# Arc welding robot on a pedestal

**Who and why**
- Small fabrication shops buy from our catalogue. They weld frames and tanks in short runs and can't find enough welders.
- They want a six-axis arc welding robot on a pedestal, delivered with wire feeder, torch, wire drum and welding units as one station.

**Performance**
- Reach 2,032 mm to the wrist centre; payload 8 kg, its centre up to 120 mm beyond the tool face and 60 mm off its axis
- Downhand seams 0.4 to 1.6 m above the floor, out to 1.3 m from the base axis
- Base turns at least 150° each way, at 180°/s or more
- Wire tip repeats within 0.1 mm
- Welds at 350 A, 60% duty, with 1.2 mm steel wire
- The torch's supply lines stay close to the arm, so that it can enter frames

**Fits with**
- Our controller cabinet, which stands apart: 200 V three-phase, 2 kW, with 24 V brake outputs
- Standard 250 kg wire drum, 505 mm across and 815 mm high
- M16 floor anchors; 400 V, shielding gas and air at 6 bar in the shop

**Limits**
- Floor units within 1,750 × 1,750 mm, without the arm's sweep
- At most 1,200 kg with a full drum
- Spatter, grinding dust and splashes: IP54, and IP67 at the wrist
- ISO 10218-1; the arm must hold its place when power fails
- A shop's own fitter changes torch parts and wrist cables with hand tools

**Business**
- 600 a year
- Works cost up to $25,000, without the controller

Processes and suppliers are open.

## Design

## What two metres and 8 kg ask of the joints

The worst case is the arm stretched level. I estimate 30 kg for the lower arm, 34 for elbow and feeder, 12 for the forearm and 3 for the wrist. The shoulder then holds 9.81 × (30 × 0.42 + 34 × 0.84 + 12 × 1.54 + 3 × 1.94 + 8 × 2.14) = 810 N m. At the wrist, the payload's centre lies √(195² + 60²) = 204 mm from the bend axis, so it puts 16 N m on J4 and J5. On J6 it puts 8 × 9.81 × 0.06 = 4.7 N m.

## An arm, and how high it stands

A gantry over the same circle would need posts 4 m apart, and the floor units have 1.75 m. A jointed arm needs only its foot. Its links are 75 mm out to the shoulder, 840 to the elbow, 195 up and 1,100 forward: 75 + 840 + √(195² + 1,100²) = 2,032 mm.

With the torch body upright, the wrist centre is about 0.76 m above the seam, so the highest seam puts it at 2.36 m. Bolted straight to the floor plate, the shoulder would be at 0.47 m and the wrist would reach only 0.6 m out. A pedestal of 560 mm lifts the shoulder to 1.03 m, and the reach there becomes 1.5 m.

The pedestal is a 350 mm square tube with 8 mm walls between laser-cut plates. At this volume it needs no pattern, which helps the cost. The floor plate is 20 mm thick. At 30 mm it would add about 170 kg and take the station past 1,200 kg.

## Keeping the base axis open

Motor cables and welding lines must cross J1. A motor on the axis would block them, so it stands beside it in the base. Its 20-tooth pinion drives an 82-tooth gear round a steel tube of 63 mm bore, which takes the cables and lines. A hollow 32.5 to 1 cycloidal reducer makes the ratio 133. Stretched out, the arm has about 120 kg m² of inertia, so the peak of 1,225 N m brings it to 210°/s in 0.36 s at best.

J2 has the same 2.5 kW motor, on its axis, with a reducer of 141 to 1. It is rated 950 N m against the 810. J3 has a 1 kW motor and 126 to 1. Its 343 N m faces about 250 N m. Both reducers bring their own main bearings, so the lower arm is simply screwed to their output faces on one side.

J1's bearings take 1,764 N m of tilt, or 3,528 in an emergency stop. The resting arm gives about 900, but J2's peak is 2,500. The controller therefore limits J2's acceleration at full reach, so that the tilt stays within 1,764 N m.

## A torch cable through the forearm

A cable slung outside the forearm would catch in frames. It runs instead through a fixed guide tube of 50 mm bore inside the J4 spindle, leaves the forearm's mouth, crosses the wrist and enters the 46 mm flange bore.

That decides where the J5 and J6 motors go. Behind the elbow, their drive tubes and bearings would have to fit into the 14.5 mm gap between guide tube and spindle. The motors' cables, bundled to about 11 mm, do pass there. I put both motors in a box on the forearm's side, close to the wrist. They weigh 1.27 kg each and cost J3 about 20 N m.

Hypoid sets turn the drive through a right angle in one stage: 60 to 1 for J4 and J5, 40 to 1 for J6. With three like 0.4 kW motors they spare the price of three hollow reducers. J4 and J5 are rated 27 N m against 16, and J6 12 against 4.7. A mitre pair carries J6 round the corner. Its 0.02 mm of backlash on a 36 mm radius becomes 0.05 mm at the wire, 86 mm off the axis. Shims under the gears set backlash and tooth contact, so the castings needn't.

## Current and heat at the torch

Three 25 mm² cables bring 350 A to the feeder. At 60% duty that is 271 A effective, or 3.6 A/mm². The neck is a bought water-cooled one rated 500 A. A brass holder feeds it, and phenolic laminate parts insulate the holder from the aluminium mount. A bought rotary union keeps J6's turns out of the torch cable.

The drum's wire is live too. Its plastic conduit runs right through the steel outlet on the hood, in acetal bushes.

## Castings for hollow shapes

At 600 a year, cored sand castings suit the large hollow pieces. Die casting can't draw the closed rooms, and welded shells would need many fixtures. The base is cast iron. Turret and lower arm are ductile iron, which is tougher. From the elbow outward the castings are aluminium A356, to keep weight off J2 and J3. The forearm is a 120 mm tube with 6 mm walls. The small wrist body is investment cast.

The sand castings get draft and 3 mm or more of stock on most milled faces. Those from base to elbow also have holes for the milling fixtures. Shafts, retainers and torch parts are turned. Six covers are moulded in ABS. The steel plates are laser-cut.

## Holding still and stopping

Every motor has a spring-applied brake. J1, J2 and J3 also have hard stops: alloy steel pins under polyurethane bushes. J2's peak torque puts 2,500 / 0.125 = 20 kN on its pin. After a crash the pin is drawn by its tapped end and renewed.

## Lines that twist and wear

The welding lines enter low in the pedestal and have 1,300 mm to twist in, about 130° a metre at the end of J1's travel. The motor cables cross J1 in only 460 to 645 mm, so they twist by up to 370° a metre. Those of J5 and J6 take J4's 190° in 580 mm, about 330° a metre. Before release both must be checked against their makers' limits, and lengthened if they exceed them. The J5 and J6 cables part at two plug pairs under the elbow's cover. The pairs are of different families, so they can't be crossed.

## Building and mending it

The pedestal is welded, its top ground, and the base bolted on with its back open. Turret and lower arm follow. The upper arm is built on a bench. The forearm gets its wrist, then its motors. J4's gears are set in the elbow while the barrel is still open behind, and then the forearm is screwed on. The upper arm is hoisted onto the lower one. Feeder, torch and welding units follow, then harnesses, connector panel and covers, and last the cleaner and the wire drum. Tip and nozzle unscrew. The neck comes off with one nut.

## Check against the brief

- **Reach:** met, 2,032 mm.
- **Payload:** met at rest on every axis; acceleration at full reach is limited.
- **Seams:** met with the torch body upright. The arm reaches 1.5 m out at the highest seam. From 0.5 to 1.3 m out its forearm rises there by 16 to 25°, so J5 turns to 90 + 25 = 115° at most, within its 120°. At the lowest seam J3 folds to 79.5° at 0.5 m, within its 80°.
- **Base turn:** travel met, 170° each way. Speed to be tested: 180°/s needs 4,000 rpm from the motor.
- **Repeatability:** not shown. The wire is 0.76 m from J5's axis, so 0.1 mm there is only 0.005 mm at its ring's 37 mm radius. The play of all six axes has to be summed at the wire, the backlash of all three hypoid sets specified to suit, and the result tested.
- **350 A:** to be tested. Power source, feeder, union and neck are rated for it, but the cables' heating is open.
- **Lines close to the arm:** to be tested. The torch cable is bare for about 260 mm at the wrist, and the welding lines and the wire's conduit hang in loops behind the feeder.
- **Controller:** 200 V and 24 V met; the 2 kW is open. Lifting the level arm at J2's full 210°/s takes 810 × 3.67 = 3.0 kW, so J2 must be slowed there unless the cabinet can give that peak, which is to be asked.
- **Drum, anchors and shop services:** met. The ring round the drum is 544 mm inside, six clearance holes take the M16 anchors, and lines for 400 V, gas and air are drawn.
- **Floor:** met, about 1,500 × 1,545 mm with the hoses.
- **Mass:** met by estimate, about 1,040 kg with a full drum.
- **IP54 and IP67:** IP54 missed. J1's cable tube is open at the top of the turret, so dust and splashes fall into the base, which houses 200 V wiring. Before release a boot must close the tube's top and grip the lines only where the turret already holds them, so that they keep their length to twist in. The boot's shape round the three bundles that leave there has to be worked out, and their twist inside it tested. The other seals, and IP67 at the wrist, are to be tested.
- **Power failure:** to be tested. Every motor has a brake; J2's must hold 810 / 141 = 5.7 N m. ISO 10218-1 is to be assessed.
- **Service by the shop:** to be tested.
- **Cost:** not costed. The tube pedestal, shared motors, hypoid sets and sand castings serve it.

Weak spots remain. By estimate, the welding lines' loop at J3 bends to a radius of about 35 mm, and so misses the 75 that is advised. With J5 beyond 120° the torch cable would bend to about 20 where 45 is advised, so J5 turns 120° each way. A curve of 45 then takes about 300 mm between guide bush and wrist liner, where the cable has 312; at 140° it would take 324. Whether the cable lies in that curve is to be tested. It also twists by up to 190° with J4, over a length of about 1.2 m. Both are wear parts, but at 350 A broken strands can burn through a jacket. Before release the J3 loop must be made longer, though it then stands further out behind the feeder. Its length and path have to be worked out over J3's whole travel. At some base angles the lower arm or torch can meet the power source, cooler, torch cleaner or wire drum before a hard stop, so the controller is set with a keep-out zone round each, wide enough for the arm to stop. Only the torch may enter the cleaner's zone, slowly and from above. Two changes are not in the model yet: it still has the open cable tube without a boot, and the short J3 loop.

design.py (build123d, millimetres) builds the pieces and their assembly, and ends with product, the parts list, where each made piece names the folder of its shop programs. Its other words: bodies: what moves as one, the first standing still; joins: how the copies of a body hold; joints: a tree, each at 0 in the pose drawn; couples: gears, screws, belts and cables; cables: drawn only; order: each copy with the way it comes from, and how far; show: about six seconds of the product at work; stands: false if it is held, hung or bolted down; mounted: what a wall, door or bench holds; yearly: how many are made in a year; spec: the ratings, loads, sizes and flows of such a product; drives: what moves each axis; tools: tool points with their payload; unit: two parts of one bought reducer or screw; harnesses: wires and cables with their ends, holds and runs, cut to length. Part 1 of 6:

FILE: design.py
"""Six-axis arc welding robot of 2,032 mm reach on a pedestal, with feeder, torch, wire drum and welding units."""

import math
from bisect import bisect
from functools import cache
from itertools import accumulate
from typing import NamedTuple

from build123d import *


# ---------------------------------------------------------------- axes and pose
J2_HEIGHT, J2_OFFSET, ARM_LENGTH, J4_OFFSET, FOREARM_LENGTH, FLANGE_OFFSET = 450, 75, 840, 195, 1100, 75
POSE = {"J1": -46, "J2": 24.5, "J3": 17.5, "J4": -31, "J5": -50, "J6": 15}
LIMITS = {"J1": (-170, 170), "J2": (-90, 145), "J3": (-80, 140), "J4": (-190, 190), "J5": (-120, 120), "J6": (-270, 270)}
PLATE_T, PEDESTAL_HEIGHT = 20, 560

PX, NX, PY, NY, PZ, NZ = (1, 0, 0), (-1, 0, 0), (0, 1, 0), (0, -1, 0), (0, 0, 1), (0, 0, -1)
ORIGIN = (0, 0, 0)

# Each link has its frame: x forward, y to the robot's left, z up. The base faces -x.
FLOOR = Location()
BASE = Pos(0, 0, PLATE_T + PEDESTAL_HEIGHT)
TURRET = BASE * Rot(0, 0, 180 + POSE["J1"])
ARM = TURRET * Pos(J2_OFFSET, 0, J2_HEIGHT) * Rot(0, POSE["J2"], 0)
ELBOW = ARM * Pos(0, 0, ARM_LENGTH) * Rot(0, -POSE["J3"], 0)
BARREL = ELBOW * Pos(0, 0, J4_OFFSET)
FOREARM = BARREL * Rot(POSE["J4"], 0, 0)
KNUCKLE = FOREARM * Pos(FOREARM_LENGTH, 0, 0)
WRIST = KNUCKLE * Rot(0, -POSE["J5"], 0)
FLANGE = WRIST * Rot(POSE["J6"], 0, 0)

# ---------------------------------------------------------------- shop standards
PITCH = {3: 0.5, 4: 0.7, 5: 0.8, 6: 1, 8: 1.25, 10: 1.5, 12: 1.75, 16: 2, 20: 2.5}
CLEAR = {3: 3.4, 4: 4.5, 5: 5.5, 6: 6.6, 8: 9, 10: 11, 12: 13.5, 16: 18}
HEAD = {3: 5.5, 4: 7, 5: 8.5, 6: 10, 8: 13, 10: 16, 12: 18, 16: 24}  # ISO 4762
KEY = {3: 2.5, 4: 3, 5: 4, 6: 5, 8: 6, 10: 8, 12: 10, 16: 14}
COUNTERBORE = {3: 6, 4: 8, 5: 10, 6: 11, 8: 14, 10: 17.5, 16: 26}
DRILL_POINT, LEAD_IN, STOCK, TOOLING_RECESS = 140, 0.5, 3, (14, 5)
CAST_DRAFT, MOULD_DRAFT, COVER_WALL = 1.2, 1, 3
SLIP, WIDE_SLIP, PRESS = 0.04, 0.1, 0.03  # what a pilot is under its bore, to 90 across and over; what a pressed seat is tight by
NIP = 0.2  # the gap left under whatever clamps a bearing's ring, so that it bears on the ring at any width tolerance


# ---------------------------------------------------------------- outlines, castings and shells
def spot(way, level, u, v):
    """A point on the plane square to way: (u, v) are (y, z), (x, z) or (x, y)."""
    return (level, u, v) if way[0] else (u, level, v) if way[1] else (u, v, level)


def spots(way, level, pattern):
    return [spot(way, level, u, v) for u, v in pattern]


def polar(r, angle, u=0, v=0):
    return (u + r * math.cos(math.radians(angle)), v + r * math.sin(math.radians(angle)))


def circle_of(d, count, first=0, step=None, centre=(0, 0)):
    return [polar(d / 2, first + k * (step or 360 / count), *centre) for k in range(count)]


def grid(us, vs):
    return [(u, v) for u in us for v in vs]


def oblong(u0, u1, v0, v1, r):
    return [(u0, v0, r), (u1, v0, r), (u1, v1, r), (u0, v1, r)]


def disc(d, u=0, v=0):
    return oblong(u - d / 2, u + d / 2, v - d / 2, v + d / 2, d / 2)


def outline(way, level, corners, inset=0):
    """A closed wire through corners (u, v, radius), listed anticlockwise, moved inward by inset."""
    points, arcs = [Vector(u, v) for u, v, _ in corners], []
    for k, (p, (_, _, r)) in enumerate(zip(points, corners)):
        a, b = (p - points[k - 1]).normalized(), (points[(k + 1) % len(points)] - p).normalized()
        turn = math.atan2(a.cross(b).Z, a.dot(b))
        p += Vector(-a.Y - b.Y, a.X + b.X) * (inset / (1 + a.dot(b)))
        r = r and max(r - inset * math.copysign(1, turn), 0.5)
        leg = r * math.tan(abs(turn) / 2)
        arcs.append([Vector(spot(way, level, q.X, q.Y)) for q in (p - a * leg, p + (b - a).normalized() * (r / math.cos(turn / 2) - r), p + b * leg)])
    edges = []
    for arc, following in zip(arcs, arcs[1:] + arcs[:1]):
        if (arc[2] - arc[0]).length > 1e-5:
            edges.append(Edge.make_three_point_arc(*arc))
        if (following[0] - arc[2]).length > 1e-5:
            edges.append(Edge.make_line(arc[2], following[0]))
    return Wire(edges)


def prism(way, corners, start, end):
    return Solid.extrude(Face(outline(way, start, corners)), Vector(spot(way, end - start, 0, 0)))


def drafted(way, corners, parting, *ends, edge=0, draft=CAST_DRAFT):
    """An outline that narrows by its draft from the parting to each end, where its edge is rounded."""
    levels = sorted([parting, *ends])
    solid = Solid.make_loft([outline(way, h, corners, abs(h - parting) * math.tan(math.radians(draft))) for h in levels], ruled=True)
    axis = Vector(spot(way, 1, 0, 0))
    rims = [e for e in solid.edges() for h in ends if all(abs((e @ t).dot(axis) - h) < 1e-4 for t in (0, 0.5))]
    return solid.fillet(edge, rims) if edge else solid


def rod(way, d, start, end, u=0, v=0):
    return Solid.make_cylinder(d / 2, abs(end - start), Plane(spot(way, min(start, end), u, v), z_dir=spot(way, 1, 0, 0)))


def half_section(profile):
    """The face to revolve about z, through points (diameter, z)."""
    points = [(d / 2, 0, z) for k, (d, z) in enumerate(profile) if (d, z) != profile[k - 1]]
    return Face(Wire.make_polygon(points))


def spun(profile, at=ORIGIN, way=PZ):
    return Plane(at, z_dir=way).location * Solid.revolve(half_section(profile), 360, Axis.Z)


def pebble(facets, r, wall=0):
    """A convex body bounded by facets (outward normal, point), its edges rounded to r; with wall, the room inside."""
    core = Solid.make_box(5000, 5000, 5000, Plane((-2500, -2500, -2500)))
    for normal, point in facets:
        core = core.split(Plane(point, z_dir=normal).offset(-r), Keep.BOTTOM)
    return core.offset_3d([], r - wall, kind=Kind.ARC)


def sides(x0, x1, y0, y1, z0, z1, pull=None, rim=0, draft=MOULD_DRAFT):
    """The six facets of a box; with pull, its walls lean in from the level rim."""
    facets = [(NX, (x0, 0, 0)), (PX, (x1, 0, 0)), (NY, (0, y0, 0)), (PY, (0, y1, 0)), (NZ, (0, 0, z0)), (PZ, (0, 0, z1))]
    if not pull:
        return facets
    lean, lift = Vector(pull) * math.tan(math.radians(draft)), Vector(spot(pull, rim, 0, 0))
    return [(n, p) if Vector(n).dot(Vector(pull)) else (Vector(n) + lean, Vector(p) + lift) for n, p in facets]


def arm_section(z, x0, x1, y0, y1, inner, outer, parting):
    """A full, drafted section across the lower arm."""
    x, half, edges = (x0 + x1) / 2, (x1 - x0) / 2, []
    for high, power in ((y1 - parting, inner), (y0 - parting, outer)):
        lean = min(math.tan(math.radians(2)) * abs(high), 0.6 * half)
        turns = [k * math.pi / 400 for k in range(401)]
        rise = [abs(math.sin(t)) ** (2 / power) if 0 < k < 400 else 0 for k, t in enumerate(turns)]
        fine = [Vector(x + (half - lean * r) * math.copysign(abs(math.cos(t)) ** (2 / power), math.cos(t)), parting + high * r, z) for t, r in zip(turns, rise)]
        run = [0, *accumulate((b - a).length for a, b in zip(fine, fine[1:]))]
        marks = [(bisect(run, s := run[-1] * k / 12) - 1, s) for k in range(1, 12)]
        points = [fine[0], *(fine[i] + (fine[i + 1] - fine[i]) * ((s - run[i]) / (run[i + 1] - run[i])) for i, s in marks), fine[-1]]
        ways = [Vector(-lean, way * high, 0).normalized() * (run[-1] / 12) for way in (1, -1)]
        edges.append(Edge.make_spline(points, ways, parameters=list(range(13)), scale=False))
    return Wire(edges)


def even(rows, count=16):
    """Rows at even steps, on curves that pass through the given ones and never overshoot them."""
    rates = [[(v - u) / (b[0] - a[0]) for u, v in zip(a, b)] for a, b in zip(rows, rows[1:])]
    slopes = [rates[0], *([2 * p * q / (p + q) if p * q > 0 else 0 for p, q in zip(a, b)] for a, b in zip(rates, rates[1:])), rates[-1]]
    out = []
    for i in range(count):
        z = rows[0][0] + i * (rows[-1][0] - rows[0][0]) / (count - 1)
        k = min(bisect([r[0] for r in rows], z), len(rows) - 1) - 1
        h = rows[k + 1][0] - rows[k][0]
        t = (z - rows[k][0]) / h
        out.append([(1 + 2 * t) * (1 - t) ** 2 * a + t * (1 - t) ** 2 * h * p + t * t * (3 - 2 * t) * b + t * t * (t - 1) * h * q for a, b, p, q in zip(rows[k], rows[k + 1], slopes[k], slopes[k + 1])])
    return out


# ---------------------------------------------------------------- machined features; way points out of the metal
class Holes(NamedTuple):
    """Drilled, reamed or tapped holes; sink is a counterbore (d, depth), or with depth 0 a 90 degree countersink."""
    name: str
    way: tuple
    points: list
    d: float
    depth: float
    kind: str = "drill"
    sink: tuple = ()
    over: float = 0  # metal that may stand above the mouth
    fine: float = 0  # the pitch of a fine thread
    point: float = DRILL_POINT
    past: float = 1  # how far the drill goes past a reamer

    @property
    def pitch(self):
        return self.fine or PITCH[self.d]

    @property
    def drill(self):
        """Diameter and full depth of the drilled hole."""
        if self.kind == "tap":
            return self.d - self.pitch, self.depth + 2 * self.pitch
        return (self.d - 0.2, self.depth + self.past) if self.kind == "ream" else (self.d, self.depth)

    def cutters(self):
        d, depth = self.drill
        mouth = [(self.d, self.over)]
        if self.sink:
            wide, deep = self.sink
            mouth = [(wide, self.over), (wide, -deep), (self.d, -(deep or (wide - self.d) / 2))]
        tip = depth + d / 2 / math.tan(math.radians(self.point / 2))
        return [spun([(0, self.over), *mouth, (self.d, -self.depth), (d, -self.depth), (d, -depth), (0, -tip)], p, self.way) for p in self.points]


class Seat(NamedTuple):
    """A round recess or bore with a flat floor, or with depth 0 a faced boss; a fit is finish-bored and has a lead-in."""
    name: str
    way: tuple
    at: tuple
    d: float
    depth: float
    over: float = 0
    hollow: float = 0  # the diameter that is open already
    fit: bool = False

    def cutters(self):
        mouth = [(self.d + 2 * LEAD_IN, 0), (self.d, -LEAD_IN)] if self.fit else [(self.d, self.over)]
        return [spun([(0, self.over), *mouth, (self.d, -self.depth), (0, -self.depth)], self.at, self.way)]


class Flare(NamedTuple):
    """A 45 degree chamfer at the far end of a bore, cut through the bore; at is the middle of that end."""
    name: str
    way: tuple
    at: tuple
    d: float
    width: float

    def cutters(self):
        return [spun([(0, 0), (self.d + 2 * self.width, 0), (self.d, self.width), (0, self.width)], self.at, self.way)]


class Pocket(NamedTuple):
    """All metal inside an outline is milled away, from height above level down to level."""
    name: str
    way: tuple
    level: float
    corners: list
    height: float

    def cutters(self):
        return [prism(self.way, self.corners, self.level, self.level + sum(self.way) * self.height)]


class Turned(NamedTuple):
    """Outside and bore of a turned piece, as (diameter, z) from its lower to its upper end."""
    outside: list
    bore: list = []

    def section(self):
        return half_section(self.outside + (self.bore or [(0, self.outside[0][1]), (0, self.outside[-1][1])])[::-1])


def steps(z, *lands, lead=LEAD_IN, bore=False):
    """Lands (diameter, up to z) from z on, with a lead-in chamfer on each open corner."""
    s, points = -1 if bore else 1, []
    for k, (d, end) in enumerate(lands):
        for level, other, inward in ((z, k - 1, 1), (end, k + 1, -1)):
            open_corner = not 0 <= other < len(lands) or s * (d - lands[other][0]) > 2.5 * lead
            points += [(d - 2 * s * lead, level), (d, level + inward * lead)][::inward] if open_corner else [(d, level)]
        z = end
    return points


def bores(z, *lands, lead=LEAD_IN):
    return steps(z, *lands, lead=lead, bore=True)


def tapped(name, way, level, pattern, size, depth, **more):
    return Holes(name, way, spots(way, level, pattern), size, depth, "tap", **more)


def reamed(name, way, level, pattern, d, depth, **more):
    return Holes(name, way, spots(way, level, pattern), d, depth, "ream", **more)


def clearance(name, way, level, pattern, size, through, sunk=0, **more):
    return Holes(name, way, spots(way, level, pattern), CLEAR[size], through + 0.5, **({"sink": (COUNTERBORE[size], sunk)} if sunk else {}), **more)


IN_JIG = {"point": 118, "past": 0}


def tooling_holes(way, level, pattern, d, depth, over=STOCK):
    """Drilled in the raw casting, for the screws that hold it on the mill"""
    return Holes("tooling holes", way, spots(way, level, pattern), d, depth, over=over, point=118)


def zero_mark(way, at):
    """One of two dots that line up at an axis's zero; they tell the motor's turn, and its encoder the rest"""
    return Holes("zero mark", way, [at], 2, 1, over=1.5)


def machine(*features, at=Location()):
    """Cuts the features from the part that is being built."""
    for batch in ([f for f in features if not isinstance(f, Holes)], [f for f in features if isinstance(f, Holes)]):
        if batch:
            add([at * cutter for feature in batch for cutter in feature.cutters()], mode=Mode.SUBTRACT, clean=False)


def turned(shape, *features, groove=None):
    with BuildPart() as part:
        revolve(shape.section(), Axis.Z)
        if groove:
            root, z0, z1 = groove
            revolve(half_section([(root, z0), (root + 3, z0), (root + 3, z1), (root, z1)]), Axis.Z, mode=Mode.SUBTRACT)
        machine(*features)
    return part.part


def plate(corners, thickness, *features):
    with BuildPart() as part:
        extrude(Face(outline(PZ, 0, corners)), thickness, dir=PZ)
        machine(*features)
    return part.part


SHIM_T = 0.5  # the fitter picks the thickness that sets a gear's mounting distance


class Shim(NamedTuple):
    bore: float
    outside: float
    holes: Holes


def make_shim(s):
    return plate(disc(s.outside), SHIM_T, s.holes, Pocket("bore", PZ, 0, disc(s.bore), SHIM_T))


def casting(skin, rooms):
    with BuildPart() as part:
        for lump in skin:
            add(lump)
        for room in rooms:
            add(room, mode=Mode.SUBTRACT)
    return part.part


def gear_outline(module, teeth, backlash):
    """Involute teeth of 20 degrees; one stands on +x."""
    pitch = module * teeth / 2
    base, root, tip = pitch * math.cos(math.radians(20)), pitch - 1.25 * module, pitch + module
    involute = lambda r: math.degrees(math.sqrt(max(r * r / base**2 - 1, 0)) - math.acos(min(base / r, 1)))
    half = lambda r: 90 / teeth - math.degrees(backlash / 2 / pitch) + involute(pitch) - involute(r)
    radii = [root + (tip - root) * k / 5 for k in range(6)]
    tooth = [
        Edge.make_spline([Vector(polar(r, -half(r))) for r in radii]),
        Edge.make_three_point_arc(*[polar(tip, s * half(tip)) for s in (-1, 0, 1)]),
        Edge.make_spline([Vector(polar(r, half(r))) for r in radii[::-1]]),
        Edge.make_line(polar(root, half(root)), polar(root, 360 / teeth - half(root))),
    ]
    return Face(Wire([edge.rotate(Axis.Z, 360 * k / teeth) for k in range(teeth) for edge in tooth]))


# ---------------------------------------------------------------- standard parts
def hex_socket(flats, top, depth):
    extrude(Face(outline(PZ, top, [(*p, 0) for p in circle_of(flats / math.cos(math.pi / 6), 6)])), depth, dir=NZ, mode=Mode.SUBTRACT)


def shank(d, length):
    tip = min(0.12 * d, 0.6)
    return [(0, -length), (d - 2 * tip, -length), (d, tip - length)]


@cache
def make_cap_screw(d, length):
    with BuildPart() as screw:
        revolve(half_section([*shank(d, length), (d, 0), (HEAD[d], 0), (HEAD[d], 0.9 * d), (HEAD[d] - 0.2 * d, d), (0, d)]), Axis.Z)
        hex_socket(KEY[d], d, 0.55 * d)
    return screw.part


@cache
def make_button_screw(d, length):
    with BuildPart() as screw:
        revolve(half_section([*shank(d, length), (d, 0), (1.9 * d, 0), (1.9 * d, 0.08 * d), (1.55 * d, 0.33 * d), (0.85 * d, 0.55 * d), (0, 0.55 * d)]), Axis.Z)
        hex_socket(0.62 * d, 0.55 * d, 0.33 * d)
    return screw.part


def make_countersunk_screw(d, length):
    with BuildPart() as screw:
        revolve(half_section([*shank(d, length), (d, -0.62 * d), (2.24 * d, 0), (0, 0)]), Axis.Z)
        hex_socket(2 * d / 3, 0, 0.44 * d)
    return screw.part


def make_taper_plug(d, length):
    with BuildPart() as plug:
        revolve(half_section([*shank(d, length), (d, 0), (0, 0)]), Axis.Z)
        hex_socket(d / 2, 0, d / 2)
    return plug.part


def make_set_screw(d, length):
    """ISO 4026."""
    with BuildPart() as screw:
        revolve(half_section([(0, -length), (2 * d / 3, -length), (d, d / 6 - length), (d, 0), (0, 0)]), Axis.Z)
        hex_socket(d / 2, 0, d / 2)
    return screw.part


def make_thin_nut(d, flats, height):
    corners = flats / math.cos(math.pi / 6)
    with BuildPart() as nut:
        revolve(Turned([(flats, 0), (corners, 0.2 * height), (corners, 0.8 * height), (flats, height)], [(d, 0), (d, height)]).section(), Axis.Z)
        add(prism(PZ, [(*p, 0) for p in circle_of(corners - 0.02, 6)], 0, height), mode=Mode.INTERSECT)
    return nut.part


def make_dowel(d, length):
    return turned(Turned(steps(0, (d, length), lead=d / 10)))


# A locating pin's shank is pressed into a blind hole, and its head slips into another. A diamond head bears on two lands only:
# it clocks the mate, and leaves its centring to a pilot or a round pin
PIN_D, PIN_LENGTH, PIN_GRIP, PIN_PLAY, DIAMOND_FLANK = 4, 10, 0.02, 0.03, 30


def make_locating_pin(d, length, diamond=False):
    """The head stands on z = 0; a diamond's lands look along y."""
    head, half, land, slope = d - PIN_PLAY, length / 2, d / 4, math.tan(math.radians(DIAMOND_FLANK))
    tip = math.sqrt(head**2 - land**2) / 2 + land / 2 / slope
    with BuildPart() as pin:
        revolve(Turned(steps(-half, (d + PIN_GRIP, 0), (head, half), lead=d / 10)).section(), Axis.Z)
        if diamond:
            with BuildSketch():
                Circle(d)
                Polygon((tip * slope, 0), (0, tip), (-tip * slope, 0), (0, -tip), align=None, mode=Mode.SUBTRACT)
            extrude(amount=half, mode=Mode.SUBTRACT)
    return pin.part


# A slotted spring pin to ISO 8752, as it sits in its hole. It takes up what two holes are out of line, and has no play
SPRING_PIN_D, SPRING_PIN_LENGTH, SPRING_PIN_WALL, SPRING_PIN_TAPER, SPRING_PIN_SLOT = 4, 10, 0.8, 0.75, 0.5


def make_spring_pin():
    """Its middle is at z = 0, and its slot looks along y."""
    with BuildPart() as pin:
        Cylinder(SPRING_PIN_D / 2, SPRING_PIN_LENGTH)
        chamfer(pin.edges().filter_by(GeomType.CIRCLE), SPRING_PIN_TAPER, SPRING_PIN_WALL / 2)
        Cylinder(SPRING_PIN_D / 2 - SPRING_PIN_WALL, SPRING_PIN_LENGTH, mode=Mode.SUBTRACT)
        with Locations((0, SPRING_PIN_D / 2, 0)):
            Box(SPRING_PIN_SLOT, SPRING_PIN_D, SPRING_PIN_LENGTH, mode=Mode.SUBTRACT)
    return pin.part


def make_ring(bore, outside, width):
    return turned(Turned([(outside, 0), (outside, width)], [(bore, 0), (bore, width)]))


def raceway(bore, outside, width, play=0, recess=0):
    """The balls are drawn as a ridge of the outer ring, in the inner ring's track"""
    d = bore + (outside - bore) / 3 + play
    return [(d, recess), (d, width / 2 - 1.5), (d - 2, width / 2 - 0.5), (d - 2, width / 2 + 0.5), (d, width / 2 + 1.5), (d, width - recess)]


def make_outer_ring(bore, outside, width):
    return turned(Turned(steps(0, (outside, width), lead=0.3), raceway(bore, outside, width, 0.06, 0.2)))


def make_inner_ring(bore, outside, width):
    return turned(Turned(raceway(bore, outside, width), bores(0, (bore, width), lead=0.3)))


def make_shaft_washer(bore, outside, width):
    """The thick washer of a needle thrust bearing, with the needles and their cage."""
    return make_ring(bore, outside, width - 1.03)


def make_housing_washer(bore, outside, width):
    return turned(Turned(*[[(d, width - 1), (d, width)] for d in (outside, bore + 0.1)]))


def make_needle_bearing(bore, outside, width):
    """Its drawn cup is oversize until it is pressed in."""
    return turned(Turned(steps(0, (outside + 2 * PRESS, width), lead=0.3), bores(0, (bore + SLIP, width), lead=0.3)))


def make_lip_seal(shaft, outside, width):
    """The air side lies on z = 0."""
    shape = [(0.25, 0), (1, 0), (1, 0.9), (0.93, 1), (0.72, 1), (0.72, 0.3), (0.36, 0.3), (0.36, 0.9), (0.2, 0.95), (0, 0.75), (0, 0.65), (0.2, 0.3)]
    with BuildPart() as seal:
        revolve(half_section([(shaft + a * (outside - shaft), b * width) for a, b in shape]), Axis.Z)
    return seal.part


O_RING_CORD, O_RING_GROOVE = 1.8, (2.4, 1.4)  # width and depth of a face groove


def make_o_ring(mean, cord=O_RING_CORD):
    with BuildPart() as ring:
        Torus(mean / 2, cord / 2)
    return ring.part


def o_ring_groove(mean, z0, z1):
    wide = O_RING_GROOVE[0]
    revolve(half_section([(mean - wide, z0), (mean + wide, z0), (mean + wide, z1), (mean - wide, z1)]), Axis.Z, mode=Mode.SUBTRACT)


def make_grease_plug():
    """DIN 908 M10 x 1."""
    with BuildPart() as plug:
        revolve(half_section([*shank(10, 8), (10, 0), (14, 0), (14, 2.5), (13, 3), (0, 3)]), Axis.Z)
        hex_socket(5, 3, 5)
    return plug.part


PLUG_RING = (10, 14, 1)  # DIN 7603


def grease_port(way, level, u, v, depth):
    return tapped("grease port", way, level, [(u, v)], 10, depth, fine=1)


TAPER_PLUG = (8, 8)  # DIN 906 M8 x 1


def grease_outlet(way, level, u, v, through):
    """The drilling into a gear room, and the thread for its plug"""
    tap = tapped("grease outlet", way, level, [(u, v)], TAPER_PLUG[0], 10.5, fine=1, over=2, **IN_JIG)
    return [tap._replace(d=tap.drill[0], depth=through, kind="drill", fine=0), tap]


def make_eye_bolt():
    """DIN 580 M10."""
    with BuildPart() as bolt:
        revolve(half_section([*shank(10, 17), (10, 0), (25, 0), (25, 3.6), (6, 8), (0, 8)]), Axis.Z)
        with Locations(Location((0, 0, 23), (90, 0, 0))):
            Torus(17.5, 5)
    return bolt.part


def make_grommet(bore, hole, wall, lip=2):
    return turned(Turned([(hole + 6, -lip), (hole + 6, 0), (hole, 0), (hole, wall), (hole + 1.5, wall), (hole - 1, wall + lip)], [(bore, -lip), (bore, wall + lip)]))


class Gland(NamedTuple):
    """A cable gland whose nut carries a two-screw saddle; it seats on z = 0, and its bore is a little under its bundle."""
    thread: float
    length: float
    flats: float
    height: float
    bore: float


GLAND_PITCH, SADDLE_WIDTH = 1.5, 12  # EN 62444


def make_gland(g):
    """Body, seal, nut and tightened saddle are drawn as one"""
    nut_top, reach = g.height - SADDLE_WIDTH, g.flats / 2 + 4
    with BuildPart() as gland:
        revolve(Turned(steps(-g.length, (g.thread, 0), (g.flats - 4, nut_top), (g.bore + 8, g.height))).section(), Axis.Z)
        for z0, z1 in ((0, 7), (12, nut_top - 3)):
            with BuildSketch(Plane.XY.offset(z0)):
                RegularPolygon(g.flats / 2, 6, major_radius=False)
            extrude(amount=z1 - z0)
        add(prism(PZ, oblong(-reach, reach, -5, 5, 2), nut_top + 1, g.height - 1))
        add([rod(PY, 7, 5, 8, side * (reach - 5.5), g.height - SADDLE_WIDTH / 2) for side in (-1, 1)])
        add([rod(PZ, g.bore, 0, g.height), rod(PZ, g.thread - 7, -g.length, nut_top - 8)], mode=Mode.SUBTRACT)
    return gland.part


# ---------------------------------------------------------------- servo motors: flange on z = 0, shaft up, sockets toward +x
class Servo(NamedTuple):
    piece: str
    name: str
    frame: float
    length: float  # of the housing
    cap: tuple  # diameter and length of the encoder
    pilot: float
    circle: float
    screw: int
    flange: float
    shaft: tuple  # diameter, length, width of the key (0: a flat)
    grams: tuple  # housing and stator, rotor, brake, encoder

    def pattern(self, u=0, v=0):
        return circle_of(self.circle, 4, 45, centre=(u, v))

    @property
    def holes(self):
        return clearance("flange holes", NZ, -self.flange, self.pattern(), self.screw, self.flange)

    @property
    def end_taps(self):
        """DIN 332 D: a keyed shaft is tapped for the screw that draws its gear against the shoulder."""
        _, length, size = self.shaft
        return [tapped("shaft end", PZ, length, [(0, 0)], size, 2.5 * size)] if size else []

    @property
    def sockets(self):
        """Mouths of the power and the encoder socket."""
        z, x = -self.length - self.cap[1] / 2, self.cap[0] / 2
        return [(x - 7, -7, z), (x - 7, 7, z)] if self.frame < 80 else [(self.frame / 2 + 8, 0, 22 - self.length), (x + 6, 0, z)]


BIG_SERVO = Servo("Motor 130", "AC servo motor 200 V 2.5 kW 8 N m, 130 frame, with 24 V brake and absolute encoder", 130, 140, (88, 38), 110, 145, 8, 12, (19, 39.5, 6), (5900, 2100, 1100, 400))
MID_SERVO = Servo("Motor 90", "AC servo motor 200 V 1 kW 3.2 N m, 90 frame, with 24 V brake and absolute encoder", 90, 118, (70, 28), 80, 100, 6, 9, (14, 30, 5), (2600, 900, 550, 250))
SMALL_SERVO = Servo("Motor 60", "AC servo motor 200 V 0.4 kW 0.76 N m, 60 frame, with 24 V brake and absolute encoder", 60, 70, (46, 22), 50, 70, 4, 6, (8, 14, 0), (820, 260, 110, 80))
J4_SERVO = SMALL_SERVO._replace(piece="Keyed motor 60", name=SMALL_SERVO.name + ", keyed shaft 12 in angular contact bearings", shaft=(12, 21, 4))
SHAFT_SHOULDER, FLAT_DEPTH = 3, 0.5


def make_servo_housing(m):
    corner, room = m.circle + 2.2 * m.screw, 0.62 * m.frame
    with BuildPart() as housing:
        with BuildSketch():
            Rectangle(m.frame, m.frame)
            Circle(corner / 2, mode=Mode.INTERSECT)
        extrude(amount=-m.flange)
        with BuildSketch(Plane.XY.offset(-m.flange)):  # the stator stack, its corners cut back for the screws
            Rectangle(m.frame, m.frame)
            Rectangle(*[m.circle - HEAD[m.screw] - 1] * 2, rotation=45, mode=Mode.INTERSECT)
        extrude(amount=m.flange - m.length)
        add(spun([(0, 0), (m.pilot - SLIP, 0), (m.pilot - SLIP, 2), (m.pilot - 1, 2.5), (0, 2.5)]))
        add([rod(PZ, room, -m.flange - 4, 5 - m.length), rod(PZ, m.shaft[0] + 0.06, 0, -m.length), rod(PZ, m.shaft[0] + 4.06, SHAFT_SHOULDER, -m.flange - 5)], mode=Mode.SUBTRACT)
        o_ring_groove(m.pilot + 4, -O_RING_GROOVE[1], 0)
        if m.frame >= 80:
            x, y, z = m.sockets[0]
            add(rod(PX, m.frame / 5, m.frame / 2 - 1, x, y, z))
        machine(m.holes)
    return housing.part


def make_servo_rotor(m):
    d, length, key = m.shaft
    with BuildPart() as rotor:
        revolve(Turned(steps(-m.length - 6, (d, -0.7 * m.length), (0.62 * m.frame - 1.5, -m.flange - 4.1), (d + 4, SHAFT_SHOULDER), (d, length))).section(), Axis.Z)
        if key:  # DIN 6885
            add(prism(PX, oblong(-key / 2, key / 2, max(length - 21, SHAFT_SHOULDER + 1), length - 1, key / 2), 0, d / 2 + 0.4 * key))
        else:
            add(prism(PZ, oblong(d / 2 - FLAT_DEPTH, d, -d, d, 0), SHAFT_SHOULDER + 0.5, length), mode=Mode.SUBTRACT)
        machine(*m.end_taps)
    return rotor.part


def make_servo_brake(m):
    z0, z1 = 5 - m.length, -0.7 * m.length - 0.1
    return turned(Turned(steps(z0, (0.62 * m.frame, z1 - 5), (0.5 * m.frame, z1)), bores(z0, (m.shaft[0] + 1, z1))))


def make_servo_encoder(m):
    d, length = m.cap
    x, y, z = m.sockets[1]
    with BuildPart() as encoder:
        add(rod(PZ, d, -m.length - length, -m.length))
        fillet(encoder.edges().sort_by(Axis.Z)[0], d / 12)
        add(rod(PZ, d / 2, -m.length - 8, -m.length), mode=Mode.SUBTRACT)
        if m.frame < 80:
            add(prism(PZ, oblong(x, d, -d, d, 0), -m.length - length, -m.length), mode=Mode.SUBTRACT)
        else:
            add(rod(PX, 15, d / 2 - 3, x, y, z))
    return encoder.part


def keyway(m):
    """Width and reach of the hub's keyway for that motor's shaft."""
    return m.shaft[2], m.shaft[0] / 2 + 0.4 * m.shaft[2] + 0.4


def cut_keyway(width, reach, z0, z1):
    add(prism(PZ, oblong(0, reach, -width / 2, width / 2, 0), z0, z1), mode=Mode.SUBTRACT)


# ---------------------------------------------------------------- cycloidal reducers: the case seats on z = 0, the output looks up
class Reducer(NamedTuple):
    name: str
    ratio: float
    spigot: tuple  # diameter, depth
    flange: tuple  # diameter, height
    nose: tuple
    carrier: tuple  # diameter, level of the output face
    bore: float
    case_screws: tuple  # circle, count, size
    output: list
    output_screw: int
    dowel: tuple  # place and diameter of the pin that clocks the output
    grams: tuple  # case, carrier with its discs and cranks, input

    def pattern(self, u=0, v=0):
        return circle_of(*self.case_screws[:2], 15, centre=(u, v))

    @property
    def holes(self):
        size = self.case_screws[2]
        return clearance("case holes", PZ, self.flange[1], self.pattern(), size, self.flange[1], sunk=size)

    @property
    def taps(self):
        return tapped("output threads", PZ, self.carrier[1], self.output, self.output_screw, 2 * self.output_screw)

    @property
    def dowel_hole(self):
        at, d = self.dowel
        return reamed("output dowel", PZ, self.carrier[1], [at], d, d + 3)

    @property
    def dowel_length(self):
        return 2 * self.dowel[1] + 4


# Five screws stand at each end of the J2 wall and one opposite it; the dowel lies under the wall
J1_OUTPUT_MIDDLE = 98.5
J1_OUTPUT = [p for count, first in ((5, -123), (1, 0), (5, 56)) for p in circle_of(140, count, J1_OUTPUT_MIDDLE + first, 16.75)]
J1_REDUCER = Reducer(  # the controller limits J2's acceleration at full reach to the tilting moment of these bearings
    "hollow cycloidal reducer, 490 N m, 32.5 to 1, with main bearings for 1764 N m of tilt (3528 in an emergency stop)",
    32.5, (182, 34), (224, 23), (188, 36), (160, 39), 72, (205, 12, 8), J1_OUTPUT, 10, (polar(-70, J1_OUTPUT_MIDDLE), 10), (5200, 8300, 1100),
)
J2_REDUCER = Reducer("cycloidal reducer, 1000 N m, 141 to 1, with main bearings", 141, (172, 26), (208, 22), (175, 39), (148, 42), 34, (190, 12, 8), circle_of(104, 12), 10, (polar(40, 15), 6), (5000, 8600, 280))
J3_REDUCER = Reducer("cycloidal reducer, 343 N m, 126 to 1, with main bearings", 126, (112, 21), (142, 28), (115, 37), (98, 40), 27, (128, 12, 6), circle_of(72, 10), 8, (polar(43, 18), 6), (1900, 3100, 130))
J1_INPUT_D, J1_INPUT_FACE, J1_INPUT_PILOT, J1_INPUT_SCREWS = 116, -39, 84, circle_of(103, 6)
J1_INPUT_TAPS = tapped("gear threads", NZ, J1_INPUT_FACE, J1_INPUT_SCREWS, 5, 11)
TUBE_FLANGE_D, TUBE_RECESS, TUBE_O_RING, TUBE_SCREWS = 96, 6, 76, circle_of(84, 4, 45)
TUBE_TAPS = tapped("tube threads", PZ, J1_REDUCER.carrier[1] - TUBE_RECESS, TUBE_SCREWS, 4, 9)
J1_VENT = grease_outlet(PX, J1_REDUCER.nose[0] / 2, 0, 29.5, 15)


def carrier_profile(r, play):
    """The carrier, with the collar by which its main bearings hold it."""
    d, foot = r.carrier[0] + play, -r.spigot[1] + (8 if r is J1_REDUCER else 0)
    return [(d, foot - play), (d, 4 - play), (d + 8, 4 - play), (d + 8, 16 + play), (d, 16 + play), (d, r.carrier[1])]


def make_reducer_case(r):
    (spigot, depth), inside = r.spigot, carrier_profile(r, 0.08)
    with BuildPart() as case:
        revolve(Turned(steps(-depth, (spigot - WIDE_SLIP, 0), r.flange, r.nose, lead=1)).section(), Axis.Z)
        revolve(Turned(inside).section(), Axis.Z, mode=Mode.SUBTRACT)
        if r is J1_REDUCER:
            add(rod(PZ, J1_INPUT_D + 0.08, -depth, 0), mode=Mode.SUBTRACT)
            machine(*J1_VENT)
        o_ring_groove(spigot + 3, 0, O_RING_GROOVE[1])
        machine(r.holes)
    return case.part


def make_reducer_carrier(r):
    face = r.carrier[1]
    with BuildPart() as carrier:
        revolve(Turned(carrier_profile(r, 0)).section(), Axis.Z)
        if r is J1_REDUCER:
            add(rod(PZ, J1_INPUT_D + 9, J1_INPUT_FACE, -13.9), mode=Mode.SUBTRACT)
            machine(Seat("tube recess", PZ, (0, 0, face), TUBE_FLANGE_D, TUBE_RECESS, fit=True), TUBE_TAPS)
            o_ring_groove(TUBE_O_RING, face - TUBE_RECESS - O_RING_GROOVE[1], face)
        else:
            revolve(Turned(steps(face - 1, (OUTPUT_PILOT - SLIP, face + 4))).section(), Axis.Z)
            o_ring_groove(OUTPUT_O_RING, face - O_RING_GROOVE[1], face)
        add(rod(PZ, r.bore, -r.spigot[1], face + 4), mode=Mode.SUBTRACT)
        machine(r.taps, r.dowel_hole)
    return carrier.part


OUTPUT_PILOT, OUTPUT_O_RING = 50, 54.8
REDUCER_WALL = 17  # between the motor's flange and the reducer; the motor's screws end blind in it


def make_j1_reducer_input():
    return turned(Turned(steps(J1_INPUT_FACE - 3, (J1_INPUT_PILOT - SLIP, J1_INPUT_FACE), (J1_INPUT_D, -26), (J1_INPUT_D + 8, -14)), bores(J1_INPUT_FACE - 3, (74, -14))), J1_INPUT_TAPS)


def input_gear_end(r):
    return REDUCER_WALL + r.spigot[1] + 34


def make_input_gear(r, m):
    """Keyed and screwed on the motor's shaft; z = 0 is the motor's flange."""
    (d, length, screw), end = m.shaft, input_gear_end(r)
    with BuildPart() as gear:
        revolve(Turned(steps(SHAFT_SHOULDER, (r.bore - 2, length + 6), (r.bore - 12, end - 12), (r.bore - 2, end)), bores(SHAFT_SHOULDER, (d, length + 1), (CLEAR[screw], end), lead=0.3)).section(), Axis.Z)
        cut_keyway(*keyway(m), SHAFT_SHOULDER, length + 1)
    return gear.part


# ---------------------------------------------------------------- base and J1
FOOT, FOOT_T, BASE_TOP, DECK = 343, 25, 260, (183, 199)
BASE_BOLTS, BASE_DOWELS = grid((-150, 150), (-150, 150)), [(100, -150), (100, 150)]
BASE_PLAN = [(-171, -82, 20), (-120, -126, 30), (171, -126, 14), (171, 126, 14), (-120, 126, 30), (-171, 82, 20)]
BASE_ROOM = [(-163, -77, 14), (-116, -117, 22), (158, -117, 12), (158, 117, 12), (-116, 117, 22), (-163, 77, 14)]
BASE_SHOULDER = [(-134, -120, 105), (164, -120, 60), (164, 120, 60), (-134, 120, 105)]
GEAR_HOOD, GEAR_HOOD_TOP = oblong(-143, -40, -66, 66, 30), 251
HORN, HORN_D, HORN_TOP, HORN_WALL = (-75, 165), 122, 315, 8
# The horn's outer side leans in, on a cone about J1, so that the lower arm passes over it right up to J2's stop.
HORN_RELIEF, HORN_LEAN, HORN_BLEND = (480, 210), 30, 10  # the cone's diameter at a height; degrees; the radius of its edge
HORN_FLAT = HORN_TOP - 3  # the casting lies on this flat while its foot is milled
# The wiring room is closed all round: the horn has a floor where it overhangs the pedestal, and the J1 motor stands in a cast bay
MOTOR_BAY, MOTOR_BAY_X, BAY_WALL = (69, FOOT_T - 7, DECK[0] + 1.5), -169.5, 6.5  # half width, from, to
J1_MODULE, J1_TEETH, J1_BACKLASH = 2, (20, 82), 0.1
J1_MOTOR_X = -J1_MODULE * sum(J1_TEETH) / 2
J1_MOTOR_SEAT = oblong(J1_MOTOR_X - 60, J1_MOTOR_X + 72, -74, 74, 40.5)
J1_STOP_ANGLE, J1_STOP_R, J1_STOP_SEAT = 114, 129, 291
J1_STOP = polar(J1_STOP_R, J1_STOP_ANGLE)
# Every stop is a tough pin, pressed deep into its casting, under a thick buffer; in a crash it bends, and is renewed
STOP_PIN_D, STOP_PIN_DEPTH = 20, 36
BUFFER = (STOP_PIN_D - 0.5, 32, 36)  # bore, outside, length
STOP_PIN_LENGTH = STOP_PIN_DEPTH + BUFFER[2]
J1_SEAL, J1_GEAR_BEARING = (70, 90, 10), (70, 90, 10)
PANEL_X, PANEL_T, PANEL = 165, 6, oblong(-108, 108, 32, 192, 6)
PANEL_SCREWS = grid((-100, 100), (44, 112, 180))
BATTERY, BATTERY_FACE, BATTERY_CASE = (60, 118), -133.5, 58
BATTERY_SCREWS, BATTERY_CASE_SCREWS = grid((-43, 43), (0,)), grid((0,), (-35, 35))  # the case's own, under the lid
J1_COVER_SIDE, J1_COVER_RIM, J1_COVER_DRAFT = -137, 12, 0.6
J1_COVER_SIDE_SCREW, J1_COVER_TOP_SCREWS = (-14, 132), grid((-159,), (-24, 24))
J1_GREASE = grease_port(PZ, GEAR_HOOD_TOP - 1, -124, 0, 19)
J1_DRAIN_X = 50  # midway between two of the reducer's screws
J1_DRAIN, J1_STOP_HOLE = grease_outlet(PY, 118, J1_DRAIN_X, DECK[1] + 7, 53), reamed("stop pin", PZ, J1_STOP_SEAT, [J1_STOP], STOP_PIN_D, STOP_PIN_DEPTH)
J1_MARK_ANGLE = J1_STOP_ANGLE - 10


def motor_bay(wall=0):
    half, z0, z1 = MOTOR_BAY
    return prism(PX, oblong(-half - wall, half + wall, z0 - wall, z1 + wall, 3 + wall), MOTOR_BAY_X - wall, -140)


def relieved(lump, blend, wall=0):
    """What lies inside the horn's cone by wall, with the new edge rounded."""
    (d, level), lean = HORN_RELIEF, math.radians(HORN_LEAN)
    across = lambda z: d - 2 * (wall / math.cos(lean) + (z - level) * math.tan(lean))
    low, high = -FOOT_T, HORN_FLAT
    with BuildPart() as horn:
        add(lump)
        revolve(Turned([(across(low), low), (across(high), high)]).section(), Axis.Z, mode=Mode.INTERSECT)
        fillet([e for e in horn.edges() if abs(2 * math.hypot((p := e @ 0.5).X, p.Y) - across(p.Z)) < 0.01], blend)
    return horn.part.solid()


@cache
def base_skin():
    return [
        drafted(PZ, oblong(-FOOT / 2, FOOT / 2, -FOOT / 2, FOOT / 2, 16), -STOCK, FOOT_T, edge=2),
        drafted(PZ, BASE_PLAN, -STOCK, DECK[1], edge=2),
        Solid.make_loft([outline(PZ, DECK[1] - 2, BASE_SHOULDER), outline(PZ, 252, oblong(-113, 113, -113, 113, 112))], ruled=True),
        spun([(0, DECK[1] - 1), (232, DECK[1] - 1), (229, BASE_TOP - 7), (223, BASE_TOP + STOCK), (0, BASE_TOP + STOCK)]),
        drafted(PZ, GEAR_HOOD, DECK[0], GEAR_HOOD_TOP, edge=5),
        relieved(drafted(PZ, disc(HORN_D + 10, *HORN), -STOCK, HORN_TOP, edge=48), HORN_BLEND),
        Rot(0, 0, J1_STOP_ANGLE) * drafted(PZ, oblong(J1_STOP_R - 25, J1_STOP_R + 30, -36, 36, 16), -STOCK, J1_STOP_SEAT + STOCK, edge=3),
        drafted(PZ, oblong(BATTERY[0] - 54, BATTERY[0] + 56, BATTERY_FACE - 5, -100, 6), 10, 168, edge=2),
        drafted(PZ, oblong(J1_COVER_SIDE_SCREW[0] - 13, BATTERY[0] - 40, BATTERY_FACE - 4.5, -100, 6), 10, 143, edge=2),
        motor_bay(BAY_WALL),
    ]


@cache
def base_rooms():
    return [
        drafted(PZ, BASE_ROOM, -STOCK - 1, DECK[0] - STOCK, edge=5),
        drafted(PZ, disc(HORN_D + 10 - 2 * HORN_WALL, *HORN), FOOT_T, HORN_WALL, DECK[0] - 8, edge=5),
        drafted(PZ, oblong(-117, -33, 95, 145, 8), -STOCK - 1, DECK[0] - 12),
        relieved(drafted(PZ, disc(82, HORN[0] - 4, HORN[1] + 10), 160, HORN_TOP - 20, edge=34), HORN_BLEND / 2, HORN_WALL + 2),
        motor_bay() - Pos(1, 0, 0) * prism(PZ, J1_MOTOR_SEAT, DECK[0] - STOCK - 1, DECK[1]),
        spun([(0, 170), (68, 170), (68, DECK[1] + 2), (175, DECK[1] + 2), (176, BASE_TOP + STOCK + 1), (0, BASE_TOP + STOCK + 1)]),
        drafted(PZ, oblong(J1_MOTOR_X - 29, J1_MOTOR_X + 40, -28, 28, 27), 170, 235, edge=4),
        prism(PX, oblong(-92, 92, 44, 174, 11), 140, FOOT / 2 + 4),
        prism(PY, oblong(BATTERY[0] - 31, BATTERY[0] + 31, BATTERY[1] - 31, BATTERY[1] + 31, 9), BATTERY_FACE - 8, -100),
    ]


BASE_BOLT_HOLES = clearance("anchor bolts", PZ, FOOT_T, BASE_BOLTS, 16, FOOT_T, sunk=8, over=HORN_TOP - FOOT_T)
BASE_TOOLING = tooling_holes(PZ, BASE_TOP, [J1_REDUCER.pattern()[k] for k in (0, 1, 2, 3, 8, 9, 10, 11)], 8 - PITCH[8], BASE_TOP - DECK[0] + 4)

BASE_CUTS = [
    Pocket("mounting face", NZ, 0, oblong(-215, 180, -180, 240, 21), STOCK),
    Pocket("motor seat", NZ, DECK[0], J1_MOTOR_SEAT, STOCK + 2),
    Seat("motor pilot", NZ, (J1_MOTOR_X, 0, DECK[0]), BIG_SERVO.pilot, 3, hollow=54),
    reamed("dowels", NZ, 0, BASE_DOWELS, 10, 14),
    Seat("gear room floor", PZ, (0, 0, DECK[1]), 110, 0, over=2, hollow=60),
    Seat("reducer face", PZ, (0, 0, BASE_TOP), 226, 0, over=HORN_TOP - BASE_TOP, hollow=170),
    Seat("reducer bore", PZ, (0, 0, BASE_TOP), J1_REDUCER.spigot[0], J1_REDUCER.spigot[1] + 1, hollow=170, fit=True),
    Seat("seal bore", PZ, (0, 0, DECK[1]), J1_SEAL[1], J1_SEAL[2], hollow=60, fit=True),
    Seat("tube way", PZ, (0, 0, DECK[1] - J1_SEAL[2]), 73, 10, hollow=60),
    Seat("stop seat", PZ, (*J1_STOP, J1_STOP_SEAT), 36, 0, over=HORN_TOP - J1_STOP_SEAT),
    Seat("plug seat", PZ, J1_GREASE.points[0], 16, 0, over=14),
    tapped("reducer screws", PZ, BASE_TOP, J1_REDUCER.pattern(), 8, 17),
    J1_STOP_HOLE,
    tapped("cover screws", PZ, DECK[1], J1_COVER_TOP_SCREWS, 5, 9),
    J1_GREASE,
]
BASE_FLANKS = [Pocket("panel face", PX, PANEL_X, oblong(-130, 130, FOOT_T + 6, 201, 0), 7), Pocket("battery face", NY, BATTERY_FACE, oblong(-30, 120, FOOT_T + 6, 170, 0), 6)]
BASE_JIG_HOLES = [
    tapped("motor screws", NZ, DECK[0], BIG_SERVO.pattern(J1_MOTOR_X), 8, 10, point=118),
    tapped("panel screws", PX, PANEL_X, PANEL_SCREWS, 5, 12),
    tapped("battery lid screws", NY, BATTERY_FACE, [(BATTERY[0] + u, BATTERY[1] + v) for u, v in BATTERY_SCREWS], 4, 9),
    tapped("battery case screws", NY, BATTERY_FACE, [(BATTERY[0] + u, BATTERY[1] + v) for u, v in BATTERY_CASE_SCREWS], 3, 9),
    tapped("cover screw", NY, BATTERY_FACE, [J1_COVER_SIDE_SCREW], 5, 9),
    *J1_DRAIN,
    zero_mark(PZ, (*polar(118, J1_MARK_ANGLE), J1_STOP_SEAT + STOCK)),
]


def make_base():
    with BuildPart() as base:
        add(casting(base_skin(), base_rooms()))
        machine(*BASE_CUTS, BASE_BOLT_HOLES, *BASE_FLANKS, *BASE_JIG_HOLES)
        machine(BASE_TOOLING)
    return base.part


J1_COVER_TOP = DECK[1] + COVER_WALL + 1.9
J1_COVER = [
    *sides(-196, 60, J1_COVER_SIDE, 170, -20, J1_COVER_TOP, NX, J1_COVER_RIM, J1_COVER_DRAFT),
    ((-1, 0, -0.11), (-196, 0, 160)), ((-0.8, -1, 0), (-196, -84, 0)), ((-1, 1, 0), (-196, 148, 0)),
]
J1_COVER_HOLES = [
    clearance("top screws", PZ, DECK[1] + COVER_WALL + 0.17, J1_COVER_TOP_SCREWS, 5, COVER_WALL, over=1),
    clearance("side screw", NY, J1_COVER_SIDE + 0.22, [J1_COVER_SIDE_SCREW], 5, COVER_WALL, over=1),
]


@cache
def j1_cover_skin():
    return pebble(J1_COVER, 7)


def j1_cover_moulding():
    with BuildPart() as cover:
        add(j1_cover_skin())
        add(pebble(J1_COVER, 7, COVER_WALL), mode=Mode.SUBTRACT)
        add(prism(PY, [(-220, 26, 0), (-55, 29, 8), (2, 88, 8), (2, 132, 8), (-80, 215, 0), (-220, 215, 0)], -150, 180), mode=Mode.INTERSECT)
        around_base = [(-146, -70, 30), (-118, -74, 4), (-72, -124, 10), (40, -126, 0), (40, 200, 0), (-146, 200, 0)]
        add(prism(PZ, around_base, 190, 220), mode=Mode.SUBTRACT)
        add(prism(PZ, oblong(-146, 40, 100, 200, 0), 0, 220), mode=Mode.SUBTRACT)
    return cover.part


def make_j1_cover():
    with BuildPart() as cover:
        add(j1_cover_moulding())
        machine(*J1_COVER_HOLES)
    return cover.part


PINION_WIDTH, PINION_HUB, PINION_WASHER, GEAR_WIDTH = 22, 37.5, (6.4, 24, 2), 18
J1_PINION = Turned(steps(0, (28, PINION_HUB - PINION_WIDTH), (J1_MODULE * (J1_TEETH[0] + 2), PINION_HUB)), bores(0, (BIG_SERVO.shaft[0], PINION_HUB)))
J1_GEAR = Turned(steps(0, (J1_MODULE * (J1_TEETH[1] + 2), GEAR_WIDTH)), bores(0, (J1_GEAR_BEARING[1] - PRESS, J1_GEAR_BEARING[2]), (J1_INPUT_PILOT, GEAR_WIDTH)))
J1_GEAR_HOLES = clearance("screws", NZ, 0, J1_INPUT_SCREWS, 5, GEAR_WIDTH, sink=(11.2, 0))


def make_j1_pinion():
    with BuildPart() as pinion:
        revolve(J1_PINION.section(), Axis.Z)
        extrude(gear_outline(J1_MODULE, J1_TEETH[0], J1_BACKLASH), PINION_HUB, mode=Mode.INTERSECT)
        cut_keyway(*keyway(BIG_SERVO), 0, PINION_HUB)
    return pinion.part


def make_j1_centre_gear():
    with BuildPart() as gear:
        revolve(J1_GEAR.section(), Axis.Z)
        extrude(gear_outline(J1_MODULE, J1_TEETH[1], J1_BACKLASH), GEAR_WIDTH, mode=Mode.INTERSECT)
        machine(J1_GEAR_HOLES)
    return gear.part


J1_TUBE = Turned(steps(-108, (J1_SEAL[0], 0), (TUBE_FLANGE_D - WIDE_SLIP, TUBE_RECESS + 3), lead=1), bores(-108, (63, TUBE_RECESS + 3), lead=1.5))
J1_TUBE_HOLES = clearance("screws", PZ, TUBE_RECESS + 3, TUBE_SCREWS, 4, TUBE_RECESS + 3, sunk=4.5)


def make_j1_cable_tube():
    return turned(J1_TUBE, J1_TUBE_HOLES)


STOP_PIN, PULLER_THREAD = Turned(steps(-STOP_PIN_LENGTH, (STOP_PIN_D + PRESS, 0), lead=1)), tapped("puller thread", PZ, 0, [(0, 0)], 8, 12)


def make_stop_pin():
    return turned(STOP_PIN, PULLER_THREAD)


# The panel's frame: x to the base's +y, y up, z outward.
SOCKET, SOCKET_SIZE = (-22, 137), (140, 43, 26)
SOCKET_SCREWS = grid((SOCKET[0] - 65, SOCKET[0] + 65), (SOCKET[1] - 16, SOCKET[1] + 16))  # size 24 B housing: screws 130 x 32, cut-out 112 x 35
EARTH_SCREW, STRAP_SCREW, BOND_SCREWS, BARE_SPOT, TOOTHED_WASHER = (-45, 62), (-76, 70), PANEL_SCREWS[1::3], (14, 0.3), (5.3, 10, 0.6)
BOARD, BOARD_SIZE, BOARD_T, STANDOFF = (55, 86), (70, 60), 1.6, 8
BOARD_SCREWS = grid((-30, 30), (-25, 25))
PANEL_HOLES = clearance("panel screws", PZ, PANEL_T, PANEL_SCREWS, 5, PANEL_T)
# Spot faces, kept free of paint, under the toothed washers of the earth screws and of the two screws that bond the panel to the base
PANEL_SPOTS = [Seat("earth spot", NZ, (*EARTH_SCREW, 0), *BARE_SPOT), *[Seat("earth spot", PZ, (*p, PANEL_T), *BARE_SPOT) for p in (STRAP_SCREW, *BOND_SCREWS)]]
CLAMP_BAR, CLAMP_BAR_ROOT, CLAMP_BAR_SCREWS, BASE_CLIP = (20, 10, 135), (12, 56), grid((-5, 5), (0,)), -125  # on edge, it holds the harness's clip upright under the J1 tube
PANEL_BAR_HOLES = clearance("clamp bar screws", PZ, PANEL_T, [(CLAMP_BAR_ROOT[0] + v, CLAMP_BAR_ROOT[1] + u) for u, v in CLAMP_BAR_SCREWS], 4, PANEL_T)
PANEL_OPENING = oblong(SOCKET[0] - 56, SOCKET[0] + 56, SOCKET[1] - 17.5, SOCKET[1] + 17.5, 3)
PANEL_TAPS = [
    tapped("socket screws", PZ, PANEL_T, SOCKET_SCREWS, 4, PANEL_T + 2),
    tapped("earth screws", PZ, PANEL_T, [EARTH_SCREW, STRAP_SCREW], 5, PANEL_T + 2),
    tapped("standoffs", PZ, PANEL_T, [(BOARD[0] + u, BOARD[1] + v) for u, v in BOARD_SCREWS], 3, PANEL_T + 2),
]


def make_connector_panel():
    return plate(PANEL, PANEL_T, PANEL_HOLES, PANEL_BAR_HOLES, *PANEL_TAPS, *PANEL_SPOTS, Pocket("opening", PZ, 0, PANEL_OPENING, PANEL_T))


def make_toothed_washer():
    """DIN 6797 A, pressed flat."""
    _, outside, thickness = TOOTHED_WASHER
    with BuildPart() as washer:
        add(make_ring(*TOOTHED_WASHER))
        with BuildSketch():
            with PolarLocations(outside / 2, 8):
                Rectangle(2.2, 1.6)
        extrude(amount=thickness, mode=Mode.SUBTRACT)
    return washer.part


def make_backup_board():
    w, h = BOARD_SIZE
    return plate(oblong(-w / 2, w / 2, -h / 2, h / 2, 0), BOARD_T, Holes("screws", PZ, spots(PZ, BOARD_T, BOARD_SCREWS), 3.2, 2))


def make_standoff():
    with BuildPart() as post:
        with BuildSketch():
            RegularPolygon(2.75, 6, major_radius=False)
        extrude(amount=STANDOFF)
        add(rod(PZ, 3, -6, 0))
        add(rod(PZ, 3, 2, STANDOFF), mode=Mode.SUBTRACT)
    return post.part


# The snap-in frame of size 24 B takes six modules of 14.6 x 34.2, and has the leading earth contact
INSERTS = {"Socket insert": (4, 830, 40), "Wrist insert": (12, 250, 10), "Signal insert": (17, 160, 10)}  # ways, volts, amps
MODULES = {"J1 socket": "Socket insert", "J2 socket": "Socket insert", "J3 socket": "Socket insert", "J4 socket": "Wrist insert", "wrist socket": "Wrist insert", "signal socket": "Signal insert"}
MODULE_SIZE, MODULE_LATCH, INSERT_ENDS, PLUG_NOSE, FRAME_EARTH = (14.6, 34.2), 0.6, (-8, 12), oblong(-55, 55, -17, 17, 3), -50
MODULE_PLACES = {name: (k - (len(MODULES) - 1) / 2) * MODULE_SIZE[0] for k, name in enumerate(MODULES)}
SOCKET_HOLES = clearance("screws", PZ, 5, [(u - SOCKET[0], v - SOCKET[1]) for u, v in SOCKET_SCREWS], 4, 5)


def insert_outline(count=1):
    w, h = MODULE_SIZE
    return oblong(-count * w / 2, count * w / 2, -h / 2, h / 2, 0)


def insert_lugs(u=0):
    """A ramped latch at each end of a module snaps into the frame from the wiring side."""
    half = MODULE_SIZE[1] / 2
    return prism(PX, [(-half - MODULE_LATCH, 2, 0), (half + MODULE_LATCH, 2, 0), (half, 6, 0), (-half, 6, 0)], u - 3, u + 3)


def make_base_socket():
    w, h, high = SOCKET_SIZE
    with BuildPart() as socket:
        add(prism(PZ, oblong(-w / 2, w / 2, -h / 2, h / 2, 4), 0, 5))
        add(prism(PZ, oblong(10 - w / 2, w / 2 - 10, -h / 2, h / 2, 5), 5, high))
        add(prism(PZ, oblong(FRAME_EARTH - 4, FRAME_EARTH + 4, -7, 7, 1), INSERT_ENDS[0], 0))  # the frame's earth terminal
        add([prism(PZ, insert_outline(len(MODULES)), INSERT_ENDS[0], INSERT_ENDS[1] + 1), *[insert_lugs(u) for u in MODULE_PLACES.values()]], mode=Mode.SUBTRACT)
        add(prism(PZ, PLUG_NOSE, INSERT_ENDS[1] + 1, high), mode=Mode.SUBTRACT)
        for side in (-1, 1):  # locking levers
            add(prism(PY, oblong(-40, 40, 12, high - 1, 4), side * h / 2, side * (h / 2 + 4)))
        machine(SOCKET_HOLES)
    return socket.part


def make_socket_insert(name):
    ways, _, amps = INSERTS[name]
    columns = math.ceil(ways / 6)
    rows = math.ceil(ways / columns)
    cavities = grid(*[[(k + 0.5) * (size - 2) / count - (size - 2) / 2 for k in range(count)] for size, count in zip(MODULE_SIZE, (columns, rows))])
    with BuildPart() as insert:
        add([prism(PZ, insert_outline(), *INSERT_ENDS), insert_lugs()])
        add([rod(PZ, 4 if amps > 10 else 1.6, INSERT_ENDS[1] - 8, INSERT_ENDS[1], *p) for p in cavities[:ways]], mode=Mode.SUBTRACT)
    return insert.part


PLUG_HOOD, PLUG_GLAND, PLUG_LENGTH = 76, 86, 100


def make_base_plug():
    w, h, high = SOCKET_SIZE
    with BuildPart() as plug:
        add(drafted(PZ, oblong(10 - w / 2, w / 2 - 10, -h / 2, h / 2, 8), 0, PLUG_HOOD, edge=2, draft=1))
        extrude(Face(outline(PZ, 0, PLUG_NOSE, -PRESS / 2)), high - INSERT_ENDS[1] - 1, dir=NZ)  # a tight nose for its contacts and catches
        with BuildSketch(Plane.XY.offset(PLUG_HOOD)):
            RegularPolygon(18, 6, major_radius=False)
        extrude(amount=PLUG_GLAND - PLUG_HOOD)
        add(spun([(0, PLUG_GLAND), (34, PLUG_GLAND), (34, PLUG_LENGTH - 4), (26, PLUG_LENGTH), (0, PLUG_LENGTH)]))
    return plug.part


CELL, CELLS, CELL_FLOOR, BATTERY_FLANGE = (26, 50), grid((-13.5, 13.5), (-13.5, 13.5)), -35.4, 2  # size C
BATTERY_LID_HEIGHT = 17
BATTERY_LID = sides(-36, 36, -40, 40, -20, BATTERY_LID_HEIGHT, PZ, 0, 3)
BATTERY_LID_HOLES = clearance("screws", PZ, 2.4, BATTERY_SCREWS, 4, 2.4)
BATTERY_CASE_HOLES = clearance("screws", PZ, BATTERY_FLANGE, BATTERY_CASE_SCREWS, 3, BATTERY_FLANGE, sink=(6.72, 0))


def make_battery_case():
    half = BATTERY_CASE / 2
    with BuildPart() as case:
        add(prism(PZ, oblong(-50, 50, -40, 40, 12), 0, BATTERY_FLANGE))
        add(prism(PZ, oblong(-half, half, -half, half, 10), CELL_FLOOR - 3, 0))
        add([rod(PZ, CELL[0] + 0.6, CELL_FLOOR, BATTERY_FLANGE, *p) for p in CELLS], mode=Mode.SUBTRACT)
        machine(clearance("lid screws", PZ, BATTERY_FLANGE, BATTERY_SCREWS, 4, BATTERY_FLANGE), BATTERY_CASE_HOLES)
    return case.part


def make_cell():
    return turned(Turned(steps(0, (CELL[0], CELL[1] - 1.5), (7, CELL[1]))))


def make_cell_bridge():
    """A twin contact, its springs drawn pressed down to a block"""
    return plate(oblong(-5, 5, -18.5, 18.5, 4), 2)


@cache
def battery_lid_skin():
    return pebble(BATTERY_LID, 8) + drafted(PZ, oblong(-50, 50, -8, 8, 7), 0, 2.4, draft=3)


def make_battery_lid():
    with BuildPart() as lid:
        add(battery_lid_skin())
        add(pebble(BATTERY_LID, 8, 2.4), mode=Mode.SUBTRACT)
        split(bisect_by=Plane.XY)
        machine(BATTERY_LID_HOLES)
    return lid.part


# ---------------------------------------------------------------- cable clamps: two like halves round the motor harness and the welding dress
CLAMP_BORES = ((-20, 21), (21, 27))  # place and diameter, each a little under its bundle
CLAMP_LINER = (17, CLAMP_BORES[0][1], 26)  # past J2 the motor harness is thinner
